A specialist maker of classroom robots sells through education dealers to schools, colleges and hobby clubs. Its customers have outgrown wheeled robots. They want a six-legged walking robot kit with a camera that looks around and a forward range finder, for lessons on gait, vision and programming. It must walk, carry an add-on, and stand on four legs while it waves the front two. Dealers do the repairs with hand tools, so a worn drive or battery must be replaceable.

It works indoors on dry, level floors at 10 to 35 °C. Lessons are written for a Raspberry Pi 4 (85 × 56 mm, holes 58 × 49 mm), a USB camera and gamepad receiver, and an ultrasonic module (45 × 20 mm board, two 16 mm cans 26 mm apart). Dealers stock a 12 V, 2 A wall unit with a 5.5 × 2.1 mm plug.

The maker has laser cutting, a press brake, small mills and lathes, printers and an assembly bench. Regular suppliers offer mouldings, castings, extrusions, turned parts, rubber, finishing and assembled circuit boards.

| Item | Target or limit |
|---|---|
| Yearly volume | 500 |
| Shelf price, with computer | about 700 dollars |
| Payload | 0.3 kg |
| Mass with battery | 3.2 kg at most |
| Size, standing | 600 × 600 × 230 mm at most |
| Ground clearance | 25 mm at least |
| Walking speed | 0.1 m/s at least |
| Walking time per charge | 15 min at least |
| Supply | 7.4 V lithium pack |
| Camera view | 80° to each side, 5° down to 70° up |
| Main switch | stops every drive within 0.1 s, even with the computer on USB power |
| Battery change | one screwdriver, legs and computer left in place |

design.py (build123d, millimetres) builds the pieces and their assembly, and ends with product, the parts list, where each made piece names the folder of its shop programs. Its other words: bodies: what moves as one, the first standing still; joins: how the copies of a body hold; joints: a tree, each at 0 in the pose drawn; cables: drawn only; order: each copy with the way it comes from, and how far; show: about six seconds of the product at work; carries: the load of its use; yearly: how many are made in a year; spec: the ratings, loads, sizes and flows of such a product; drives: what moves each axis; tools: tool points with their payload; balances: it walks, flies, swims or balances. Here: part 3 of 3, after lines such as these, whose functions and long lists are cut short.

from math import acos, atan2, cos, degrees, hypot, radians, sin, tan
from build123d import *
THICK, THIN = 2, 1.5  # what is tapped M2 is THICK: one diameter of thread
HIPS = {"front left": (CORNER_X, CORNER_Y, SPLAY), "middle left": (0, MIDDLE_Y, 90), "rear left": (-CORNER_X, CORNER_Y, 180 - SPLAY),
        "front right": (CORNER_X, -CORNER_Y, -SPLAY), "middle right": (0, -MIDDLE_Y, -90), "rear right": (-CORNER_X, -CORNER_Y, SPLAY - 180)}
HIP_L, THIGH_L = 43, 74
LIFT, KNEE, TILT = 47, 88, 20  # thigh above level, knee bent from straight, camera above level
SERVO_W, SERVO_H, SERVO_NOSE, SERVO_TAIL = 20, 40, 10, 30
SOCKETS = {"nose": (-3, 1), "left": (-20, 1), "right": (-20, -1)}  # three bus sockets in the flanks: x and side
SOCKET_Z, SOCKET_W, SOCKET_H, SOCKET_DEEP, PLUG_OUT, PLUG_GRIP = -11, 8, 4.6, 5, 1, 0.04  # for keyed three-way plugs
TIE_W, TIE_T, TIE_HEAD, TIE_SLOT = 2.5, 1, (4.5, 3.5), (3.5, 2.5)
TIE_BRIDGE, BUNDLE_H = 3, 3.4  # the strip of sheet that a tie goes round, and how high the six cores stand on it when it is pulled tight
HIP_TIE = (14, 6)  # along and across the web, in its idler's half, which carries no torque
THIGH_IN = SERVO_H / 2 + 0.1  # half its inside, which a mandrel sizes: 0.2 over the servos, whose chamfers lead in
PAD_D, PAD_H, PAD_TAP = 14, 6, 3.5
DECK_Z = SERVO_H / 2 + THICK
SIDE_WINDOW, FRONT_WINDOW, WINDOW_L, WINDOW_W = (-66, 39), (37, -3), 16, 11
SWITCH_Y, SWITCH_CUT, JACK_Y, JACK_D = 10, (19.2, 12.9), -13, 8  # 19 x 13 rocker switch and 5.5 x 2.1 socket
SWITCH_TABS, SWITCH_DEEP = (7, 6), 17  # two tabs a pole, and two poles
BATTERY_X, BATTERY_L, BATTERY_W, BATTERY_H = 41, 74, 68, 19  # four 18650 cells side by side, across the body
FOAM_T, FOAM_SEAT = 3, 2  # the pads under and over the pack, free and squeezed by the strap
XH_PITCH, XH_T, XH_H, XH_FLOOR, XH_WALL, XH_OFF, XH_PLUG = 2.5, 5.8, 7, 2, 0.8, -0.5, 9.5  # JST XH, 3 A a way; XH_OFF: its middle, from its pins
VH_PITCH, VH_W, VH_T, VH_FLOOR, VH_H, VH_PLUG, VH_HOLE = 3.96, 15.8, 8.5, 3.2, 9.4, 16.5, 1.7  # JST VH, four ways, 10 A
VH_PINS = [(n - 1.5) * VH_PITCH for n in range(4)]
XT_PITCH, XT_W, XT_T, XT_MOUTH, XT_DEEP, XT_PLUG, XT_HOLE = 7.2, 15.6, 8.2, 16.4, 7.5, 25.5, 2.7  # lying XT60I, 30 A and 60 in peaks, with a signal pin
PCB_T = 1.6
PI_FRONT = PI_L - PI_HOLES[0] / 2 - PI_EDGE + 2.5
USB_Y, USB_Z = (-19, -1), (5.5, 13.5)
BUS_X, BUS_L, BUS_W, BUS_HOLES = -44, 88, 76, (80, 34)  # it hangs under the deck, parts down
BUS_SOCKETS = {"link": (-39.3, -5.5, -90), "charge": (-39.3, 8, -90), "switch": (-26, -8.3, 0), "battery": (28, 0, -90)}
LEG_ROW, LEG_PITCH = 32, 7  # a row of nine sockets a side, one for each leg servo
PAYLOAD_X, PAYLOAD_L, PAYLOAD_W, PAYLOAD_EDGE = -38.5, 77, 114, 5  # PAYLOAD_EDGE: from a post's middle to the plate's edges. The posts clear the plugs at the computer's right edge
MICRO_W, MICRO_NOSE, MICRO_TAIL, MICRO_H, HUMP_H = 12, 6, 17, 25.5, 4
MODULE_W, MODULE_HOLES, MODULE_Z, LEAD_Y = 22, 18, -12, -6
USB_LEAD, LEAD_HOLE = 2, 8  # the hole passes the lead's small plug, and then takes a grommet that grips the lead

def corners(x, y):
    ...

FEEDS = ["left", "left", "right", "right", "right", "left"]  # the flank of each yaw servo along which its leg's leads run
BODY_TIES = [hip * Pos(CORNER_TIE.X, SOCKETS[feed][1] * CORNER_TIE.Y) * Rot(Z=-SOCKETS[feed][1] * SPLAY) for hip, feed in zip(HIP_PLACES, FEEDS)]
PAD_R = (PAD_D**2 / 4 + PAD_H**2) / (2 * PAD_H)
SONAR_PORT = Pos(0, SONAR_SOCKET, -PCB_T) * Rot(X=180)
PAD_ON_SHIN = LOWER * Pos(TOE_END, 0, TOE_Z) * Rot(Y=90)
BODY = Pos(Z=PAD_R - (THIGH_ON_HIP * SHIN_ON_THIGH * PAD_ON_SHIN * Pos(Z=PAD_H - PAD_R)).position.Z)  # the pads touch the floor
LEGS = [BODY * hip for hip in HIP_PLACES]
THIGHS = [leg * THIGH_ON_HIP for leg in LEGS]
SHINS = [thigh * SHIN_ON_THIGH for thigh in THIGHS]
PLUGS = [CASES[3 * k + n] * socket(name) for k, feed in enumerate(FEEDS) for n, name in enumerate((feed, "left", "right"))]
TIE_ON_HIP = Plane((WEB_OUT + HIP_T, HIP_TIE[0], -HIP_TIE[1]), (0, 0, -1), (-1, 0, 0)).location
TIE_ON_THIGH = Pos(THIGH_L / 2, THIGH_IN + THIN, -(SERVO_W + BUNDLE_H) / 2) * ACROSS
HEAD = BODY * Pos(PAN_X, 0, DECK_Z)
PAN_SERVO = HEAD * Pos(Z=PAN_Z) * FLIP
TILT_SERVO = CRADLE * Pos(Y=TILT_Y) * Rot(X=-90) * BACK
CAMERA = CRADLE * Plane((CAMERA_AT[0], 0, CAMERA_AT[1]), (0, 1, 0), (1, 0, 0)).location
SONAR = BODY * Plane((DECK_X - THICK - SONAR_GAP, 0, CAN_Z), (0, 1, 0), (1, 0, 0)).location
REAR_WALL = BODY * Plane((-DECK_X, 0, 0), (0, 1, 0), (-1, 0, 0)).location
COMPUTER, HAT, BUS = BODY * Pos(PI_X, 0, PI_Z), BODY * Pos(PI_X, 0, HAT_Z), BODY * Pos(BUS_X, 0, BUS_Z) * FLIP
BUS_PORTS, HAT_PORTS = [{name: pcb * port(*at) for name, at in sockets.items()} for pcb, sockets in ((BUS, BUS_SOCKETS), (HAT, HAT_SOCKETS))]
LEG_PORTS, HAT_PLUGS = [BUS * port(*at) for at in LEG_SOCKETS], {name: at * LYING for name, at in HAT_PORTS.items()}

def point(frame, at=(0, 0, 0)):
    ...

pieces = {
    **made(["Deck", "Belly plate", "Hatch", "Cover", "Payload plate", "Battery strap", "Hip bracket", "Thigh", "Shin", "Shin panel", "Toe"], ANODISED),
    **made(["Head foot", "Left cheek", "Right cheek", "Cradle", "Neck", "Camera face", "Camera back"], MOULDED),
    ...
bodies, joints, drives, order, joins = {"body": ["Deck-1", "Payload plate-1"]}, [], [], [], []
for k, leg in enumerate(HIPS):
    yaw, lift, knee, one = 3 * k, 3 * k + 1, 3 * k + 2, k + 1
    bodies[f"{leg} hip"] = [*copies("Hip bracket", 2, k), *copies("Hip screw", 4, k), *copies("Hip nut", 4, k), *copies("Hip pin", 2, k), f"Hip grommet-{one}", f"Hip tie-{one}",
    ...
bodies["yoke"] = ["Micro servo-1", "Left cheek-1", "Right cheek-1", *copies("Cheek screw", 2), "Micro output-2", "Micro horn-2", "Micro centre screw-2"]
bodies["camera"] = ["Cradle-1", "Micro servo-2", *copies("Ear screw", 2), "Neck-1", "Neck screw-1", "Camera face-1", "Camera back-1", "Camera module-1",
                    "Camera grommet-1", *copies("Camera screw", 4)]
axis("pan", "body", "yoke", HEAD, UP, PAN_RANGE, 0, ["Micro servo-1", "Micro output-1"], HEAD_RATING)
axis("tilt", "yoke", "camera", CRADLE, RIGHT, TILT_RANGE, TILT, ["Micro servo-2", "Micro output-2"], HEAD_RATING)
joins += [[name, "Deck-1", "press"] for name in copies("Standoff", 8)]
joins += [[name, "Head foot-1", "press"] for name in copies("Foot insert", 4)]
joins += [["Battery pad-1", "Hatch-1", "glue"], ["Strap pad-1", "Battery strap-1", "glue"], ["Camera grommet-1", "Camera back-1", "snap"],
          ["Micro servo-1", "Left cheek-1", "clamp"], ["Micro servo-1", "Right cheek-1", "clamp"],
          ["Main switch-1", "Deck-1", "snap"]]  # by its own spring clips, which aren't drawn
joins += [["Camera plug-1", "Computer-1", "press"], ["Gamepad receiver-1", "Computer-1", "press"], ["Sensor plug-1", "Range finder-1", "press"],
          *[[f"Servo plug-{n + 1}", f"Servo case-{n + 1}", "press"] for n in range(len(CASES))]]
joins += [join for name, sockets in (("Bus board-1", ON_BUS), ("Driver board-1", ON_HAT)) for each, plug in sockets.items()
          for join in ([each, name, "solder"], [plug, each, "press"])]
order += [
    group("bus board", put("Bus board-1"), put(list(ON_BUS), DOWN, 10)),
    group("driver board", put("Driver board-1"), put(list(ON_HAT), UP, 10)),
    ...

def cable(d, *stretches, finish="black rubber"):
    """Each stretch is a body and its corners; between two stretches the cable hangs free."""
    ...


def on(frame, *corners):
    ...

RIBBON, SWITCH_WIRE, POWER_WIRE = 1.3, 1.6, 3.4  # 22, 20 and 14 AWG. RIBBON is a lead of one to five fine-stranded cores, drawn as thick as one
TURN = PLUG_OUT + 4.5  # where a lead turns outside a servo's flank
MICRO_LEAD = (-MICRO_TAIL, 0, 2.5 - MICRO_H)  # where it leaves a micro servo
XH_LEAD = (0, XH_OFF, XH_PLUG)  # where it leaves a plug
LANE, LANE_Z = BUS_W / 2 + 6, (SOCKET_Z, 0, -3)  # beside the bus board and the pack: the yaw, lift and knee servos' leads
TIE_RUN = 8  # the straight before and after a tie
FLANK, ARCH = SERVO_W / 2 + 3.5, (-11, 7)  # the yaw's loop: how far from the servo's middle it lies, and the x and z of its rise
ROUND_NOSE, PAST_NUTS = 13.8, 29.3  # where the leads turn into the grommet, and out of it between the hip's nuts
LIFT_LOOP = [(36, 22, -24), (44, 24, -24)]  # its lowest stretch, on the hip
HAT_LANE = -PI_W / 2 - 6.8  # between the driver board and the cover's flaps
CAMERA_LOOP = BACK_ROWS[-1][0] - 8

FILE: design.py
def out_of(plug):
    return on(plug, (0, PLUG_OUT, 0), (0, TURN, 0))


def in_body(frame, at):
    return point(BODY.inverse() * frame, at)


def from_bus(plug, height, lead=XH_LEAD):
    """Down from a plug of the bus board, to that height in the body."""
    x, y, z = in_body(plug, lead)
    return on(BODY, (x, y, z), (x, y, height))


def from_hat(name, height, across, lane):
    """Out of a plug of the driver board, forward at that height, and at x = across over the computer's USB sockets to y = lane."""
    x, y, z = in_body(HAT_PLUGS[name], XH_LEAD)
    return on(BODY, (x, y, z), (x, HAT_LANE, z), (x + 9, HAT_LANE, height), (across, HAT_LANE, height), (across, lane, height))


def to_lane(n):
    """From leg servo n's socket on the bus board to its lane."""
    height = LANE_Z[n % 3]
    x, y, _ = in_body(LEG_PORTS[n], XH_LEAD)
    return [*from_bus(LEG_PORTS[n], height), *on(BODY, (x, LANE * y / LEG_ROW, height))]


def moving_lead(n, off, *to_plug):
    """Of lift or knee servo n, off from the middle of the pair. to_plug: its corners on the thigh, behind the tie."""
    k, leg = n // 3, list(HIPS)[n // 3]
    side, hip = SOCKETS[FEEDS[k]][1], f"{leg} hip"
    flank, low = side * (FLANK + off), THICK - DECK_Z + BUNDLE_H / 2
    on_belly = BODY * BODY_TIES[k] * Pos(0, side * off, low)
    on_web, on_edge = TIE_ON_HIP * Pos(0, -off, -BUNDLE_H / 2), TIE_ON_THIGH * Pos(Z=TIE_BRIDGE / 2 - off)
    return cable(RIBBON, ("body", *to_lane(n), *on(on_belly, (-TIE_RUN, 0, 0), (TIE_RUN, 0, 0)),
                          *on(LEGS[k], (ARCH[0] - off, flank, low), (ARCH[0] - off, flank, ARCH[1] + off), (0, flank, ARCH[1] + off))),
                 (hip, *on(LEGS[k], (ROUND_NOSE + off, side * 6, ARCH[1] - 3), (ROUND_NOSE + off, 0, off), (PAST_NUTS, 0, off)),
                  *on(LEGS[k] * on_web, (-HIP_TIE[1] - off, 0, 0), (TIE_W, 0, 0))),
                 (hip, *on(LEGS[k] * Pos(Y=off), *LIFT_LOOP)),
                 (f"{leg} thigh", *on(THIGHS[k] * on_edge, (-TIE_RUN, 0, 0), (TIE_RUN, 0, 0)), *to_plug, *out_of(PLUGS[n])[::-1]))


# Rails
#   Pack    7.4 V (8.4 full), 30 A, and 60 A for 5 s: battery > 14 AWG > XT60I, whose third pin is the thermistor > bus board.
#   Servo   7.4 V: 20 A blade fuse F1 > transistors Q1 and Q2 > shunt > for each servo a resettable fuse (holds 1.25 A, is sure to trip
#           at 2.5), a 3 A socket, a 22 AWG lead and a 3 A plug. A servo draws 1 A at its rated torque and 2.7 stalled, and lets go after
#           2 s of stall. Walking takes 10 A in all. The bus board's breaker opens Q1 and Q2 above 18 A (twelve stalled servos, 26 A: in 0.6 s;
#           all eighteen, 35 A: in 0.4 s) or when the pack reaches 58 C, and keeps them open until the robot is switched off.
#   Stop    The main switch's second pole is the only source of that rail's gate drive: Q1 and Q2 are off 2 ms after it opens.
#           Its first pole cuts the link, and with it the head's servos.
#   Link    7.4 V, 4 A at most: pack > 4 A blade fuse F2 (sure to open at 5.4), ahead of F1 > main switch > two 3 A ways a pole > driver board.
#   5 V     5.1 V, 3 A: converter U1 of the driver board > range finder, buzzer, and an ideal diode (30 mV) > computer, by its header; camera and
#           receiver by USB. A supply in the computer's USB C socket ends at that diode, and feeds no drive.
#           At 3 A it holds 5.1 V down to 5.7 V in, and the computer's 4.63 V down to 5.3. A half-full pack gives it 6.7 V in walking, and 5.5 with all stalled.
#   6 V     1.4 A: converter U2 > pan and tilt servos, 0.7 A each when stalled. Under 6.3 V in it follows the pack; they need 4.8.
#   3.3 V   0.1 A: regulator U4 > controller U3 and bus buffer U5.
#   Charge  12 V 2 A wall unit > rear socket > blocking diode > the bus board's charger U1, which gives 2 A to 8.4 V while the robot is switched off,
#           and stops when the pack is hot or cold > F2 > pack. The socket's pin is dead without the wall unit.
# Loads and inputs
#   18 leg servos, each with its own bridge and potentiometer: half-duplex bus from U5 > link > bus board > each servo's lead.
#   Pan and tilt servos: pulses from U3, sockets J3 and J4. Range finder: trigger and echo on U3, socket J5.
#   Camera and gamepad receiver: USB of the computer, which talks to U3 by I2C. Pack voltage: divider on U3, warning by the buzzer.
# Between its ties, grommets and plugs a lead is free to move; its points there stand on the nearest body
cables = []
for k, feed in enumerate(FEEDS):
    yaw, lift, knee = range(3 * k, 3 * k + 3)
    under = lambda x, y: on(THIGHS[k], (x, y, -SERVO_W / 2 - TURN))
    cables += [cable(RIBBON, ("body", *to_lane(yaw), *on(LEGS[k], (-SERVO_TAIL - 6, SOCKETS[feed][1] * (SERVO_W / 2 + TURN), SOCKET_Z)), *out_of(PLUGS[yaw])[::-1])),
               moving_lead(lift, -RIBBON / 2, *under(THIGH_L / 2 + TIE_RUN, -SOCKET_Z)),
               moving_lead(knee, RIBBON / 2, *under(THIGH_L + SOCKETS["right"][0], THIGH_IN + RIBBON / 2))]
PACK_LEAD_X, PACK_LOOP, PACK_TOP = 15, (78, 13.5), FOAM_SEAT + BATTERY_H - DECK_Z  # where the leads leave the pack; x and z of their loop
cables += [
    # The pack's leads lie in loops over it, which let the hatch be laid 100 mm away and then unplugged
    *[cable(d, ("body", *on(BUS_PORTS["battery"], (pin, XT_PLUG, XT_T / 2), (pin, PACK_LOOP[0] - BUS_X - BUS_SOCKETS["battery"][0], XT_T / 2)),
                *on(BODY, (PACK_LOOP[0], y, PACK_LOOP[1]), (PACK_LEAD_X, y, PACK_LOOP[1]), (PACK_LEAD_X, y, PACK_TOP))), finish=colour)
      for d, pin, y, colour in ((POWER_WIRE, XT_PITCH / 2, 29, "red rubber"), (POWER_WIRE, -XT_PITCH / 2, -29, "black rubber"), (RIBBON, 0, -24, "white rubber"))],
    *[cable(SWITCH_WIRE, ("body", *from_bus(BUS_PORTS["switch"], depth, (pin, -1, VH_PLUG)),
                          *on(REAR_WALL * Pos(SWITCH_Y + x), (0, -depth, -28), (0, y, -21.5), (0, y, -SWITCH_DEEP))), finish="red rubber")
      for pin, depth, (y, x) in zip(VH_PINS, (-8, -10, -12, -14), corners(*SWITCH_TABS[::-1])[::-1])],
    cable(RIBBON, ("body", *from_bus(BUS_PORTS["charge"], 0), *on(REAR_WALL, (JACK_Y, 0, -19), (JACK_Y, 0, -13)))),
    cable(RIBBON, ("body", *from_bus(BUS_PORTS["link"], 0), *on(BODY, (-68.5, -20, 2.5), (-68.5, -41, 2.5), (-68.5, -41, 27)),
                   *on(HAT_PLUGS["link"], (0, -14, 18), (0, XH_OFF, 18), XH_LEAD))),
    cable(RIBBON, ("body", *from_hat("range", 47.5, 9, -13), *on(BODY, (FRONT_WINDOW[0], -13, 46), (FRONT_WINDOW[0], FRONT_WINDOW[1], 30), (*FRONT_WINDOW, 16), (89, -3, 16)),
                   *on(SONAR * SONAR_PORT, (0, XH_OFF, XH_PLUG + 7), XH_LEAD))),
    # The three leads of the head each lie in a loop on the deck behind it: that is their slack for pan and tilt
    cable(RIBBON, ("body", *from_hat("pan", 46, 5, 14), *on(BODY, (33, 14, 44.8), (37, 25, 24), (47, 25, 24), (46, 14, 24))),
          ("yoke", *on(PAN_SERVO * Pos(*MICRO_LEAD), (-9.5, 0, 6), (-9.5, 0, 0), (0, 0, 0)))),
    cable(RIBBON, ("body", *from_hat("tilt", 44.5, 1, 18.5), *on(BODY, (37, 18.5, 44.8), (41, 32, 24), (52, 31, 24), (52, 14, 25))),
          ("yoke", *on(HEAD, (-28, -9, 22), (-28, -10, 29))),
          ("camera", *on(TILT_SERVO * Pos(*MICRO_LEAD), (MICRO_TAIL, -9, 0), (-4.5, -9, 0), (-4.5, 0, 0), (0, 0, 0)))),
    cable(USB_LEAD, ("body", *on(COMPUTER, (PI_FRONT + 10, USB_Y[0], USB_Z[1]), (PI_FRONT + 17, USB_Y[0], USB_Z[1])), *on(BODY, (39, -33, 24), (53, -26, 24), (47, -14, 32))),
          ("camera", *on(CAMERA, (0, LEAD_Y - 12, CAMERA_LOOP), (0, LEAD_Y, CAMERA_LOOP), (0, LEAD_Y, MODULE_Z - PCB_T - 4)))),
]

TRIPODS = (("front left", "middle right", "rear left"), ("front right", "middle left", "rear right"))
PAIRS = (("middle left", "middle right"), ("front left", "rear right"), ("front right", "rear left"))
STRIDE, STEP_LIFT, WALK_IN = 35, 20, 45  # mm: a foot's way ahead of and behind its place, its height in the air, and how far that place lies inside the one drawn
WAVE_AHEAD = 60  # the middle feet stand so far ahead while the front pair is up
BALL = PAD_ON_SHIN * Pos(Z=PAD_H - PAD_R)  # the centre of a pad's dome

def step(legs, ahead=0, up=0, inward=WALK_IN):
    """The joint values that move these legs' feet so far from where they are drawn."""
    values, shin = {}, BALL.position
    for leg in legs:
        k = list(HIPS).index(leg)
        foot = (LEGS[k].inverse() * Pos(ahead, 0, up) * SHINS[k] * BALL).position - Vector(inward, 0)
        out = hypot(foot.X, foot.Y) - HIP_L
        far, length = hypot(out, foot.Z), shin.length
        lift = atan2(foot.Z, out) + acos((THIGH_L**2 + far**2 - length**2) / (2 * THIGH_L * far))
        knee = acos((far**2 - THIGH_L**2 - length**2) / (2 * THIGH_L * length)) + atan2(shin.Z, shin.X)
        values |= {f"{leg} yaw": degrees(atan2(foot.Y, foot.X)), f"{leg} lift": degrees(lift) - LIFT, f"{leg} knee": degrees(knee) - KNEE}
    return {joint: round(value, 1) for joint, value in values.items()}


def gait(raised, stride):
    """One tripod in the air; the first tripod's feet ahead by stride, and the other's behind."""
    return step(TRIPODS[0], stride, STEP_LIFT * (raised == 0)) | step(TRIPODS[1], -stride, STEP_LIFT * (raised == 1))


def shift(legs, ahead=0, inward=WALK_IN):
    """Lifts a pair of feet, and sets them down in a new place."""
    return [{"move": move, "seconds": 0.15} for move in (step(legs, WAVE_AHEAD / 2 * bool(ahead), STEP_LIFT / 2, (WALK_IN + inward) / 2), step(legs, ahead, 0, inward))]


def front_pair(yaw, lift, knee):
    return {f"front {side} {joint}": value for side, way in (("left", -1), ("right", 1)) for joint, value in (("yaw", way * yaw), ("lift", lift), ("knee", knee))}


show = [*[move for pair in PAIRS for move in shift(pair)],
        *[{"move": gait(raised, stride), "seconds": 0.25} for raised, stride in ((0, 0), (None, STRIDE), (1, 0), (None, -STRIDE), (0, 0), (None, STRIDE), (1, 0), (None, 0))],
        {"move": {"pan": 60, "tilt": -25}, "seconds": 0.4}, {"move": {"pan": -60, "tilt": 25}, "seconds": 0.6}, *shift(PAIRS[0], WAVE_AHEAD),
        {"move": {**front_pair(45, 40, -95), "pan": 0, "tilt": 0}, "seconds": 0.7}, {"move": front_pair(45, 10, -60), "seconds": 0.4},
        {"move": step(("front left", "front right")), "seconds": 0.5}, *[move for pair in PAIRS[::-1] for move in shift(pair, inward=0)]]

product = {
    "name": "Hexapod spider robot R1", "yearly": 500, "pieces": pieces, "bodies": bodies, "joins": joins, "joints": joints, "drives": drives,
    "balances": True, "tools": [{"on": "Payload plate-1", "at": point(BODY, (PAYLOAD_X, 0, DECK_Z + SERVO_H + THICK)), "payload_kg": 0.3}],
    "carries": [{"on": ["Payload plate-1"], "newtons": 3}], "cables": cables, "order": order, "show": show,
    "spec": {"grams": 2970, "volts": 7.4},
}
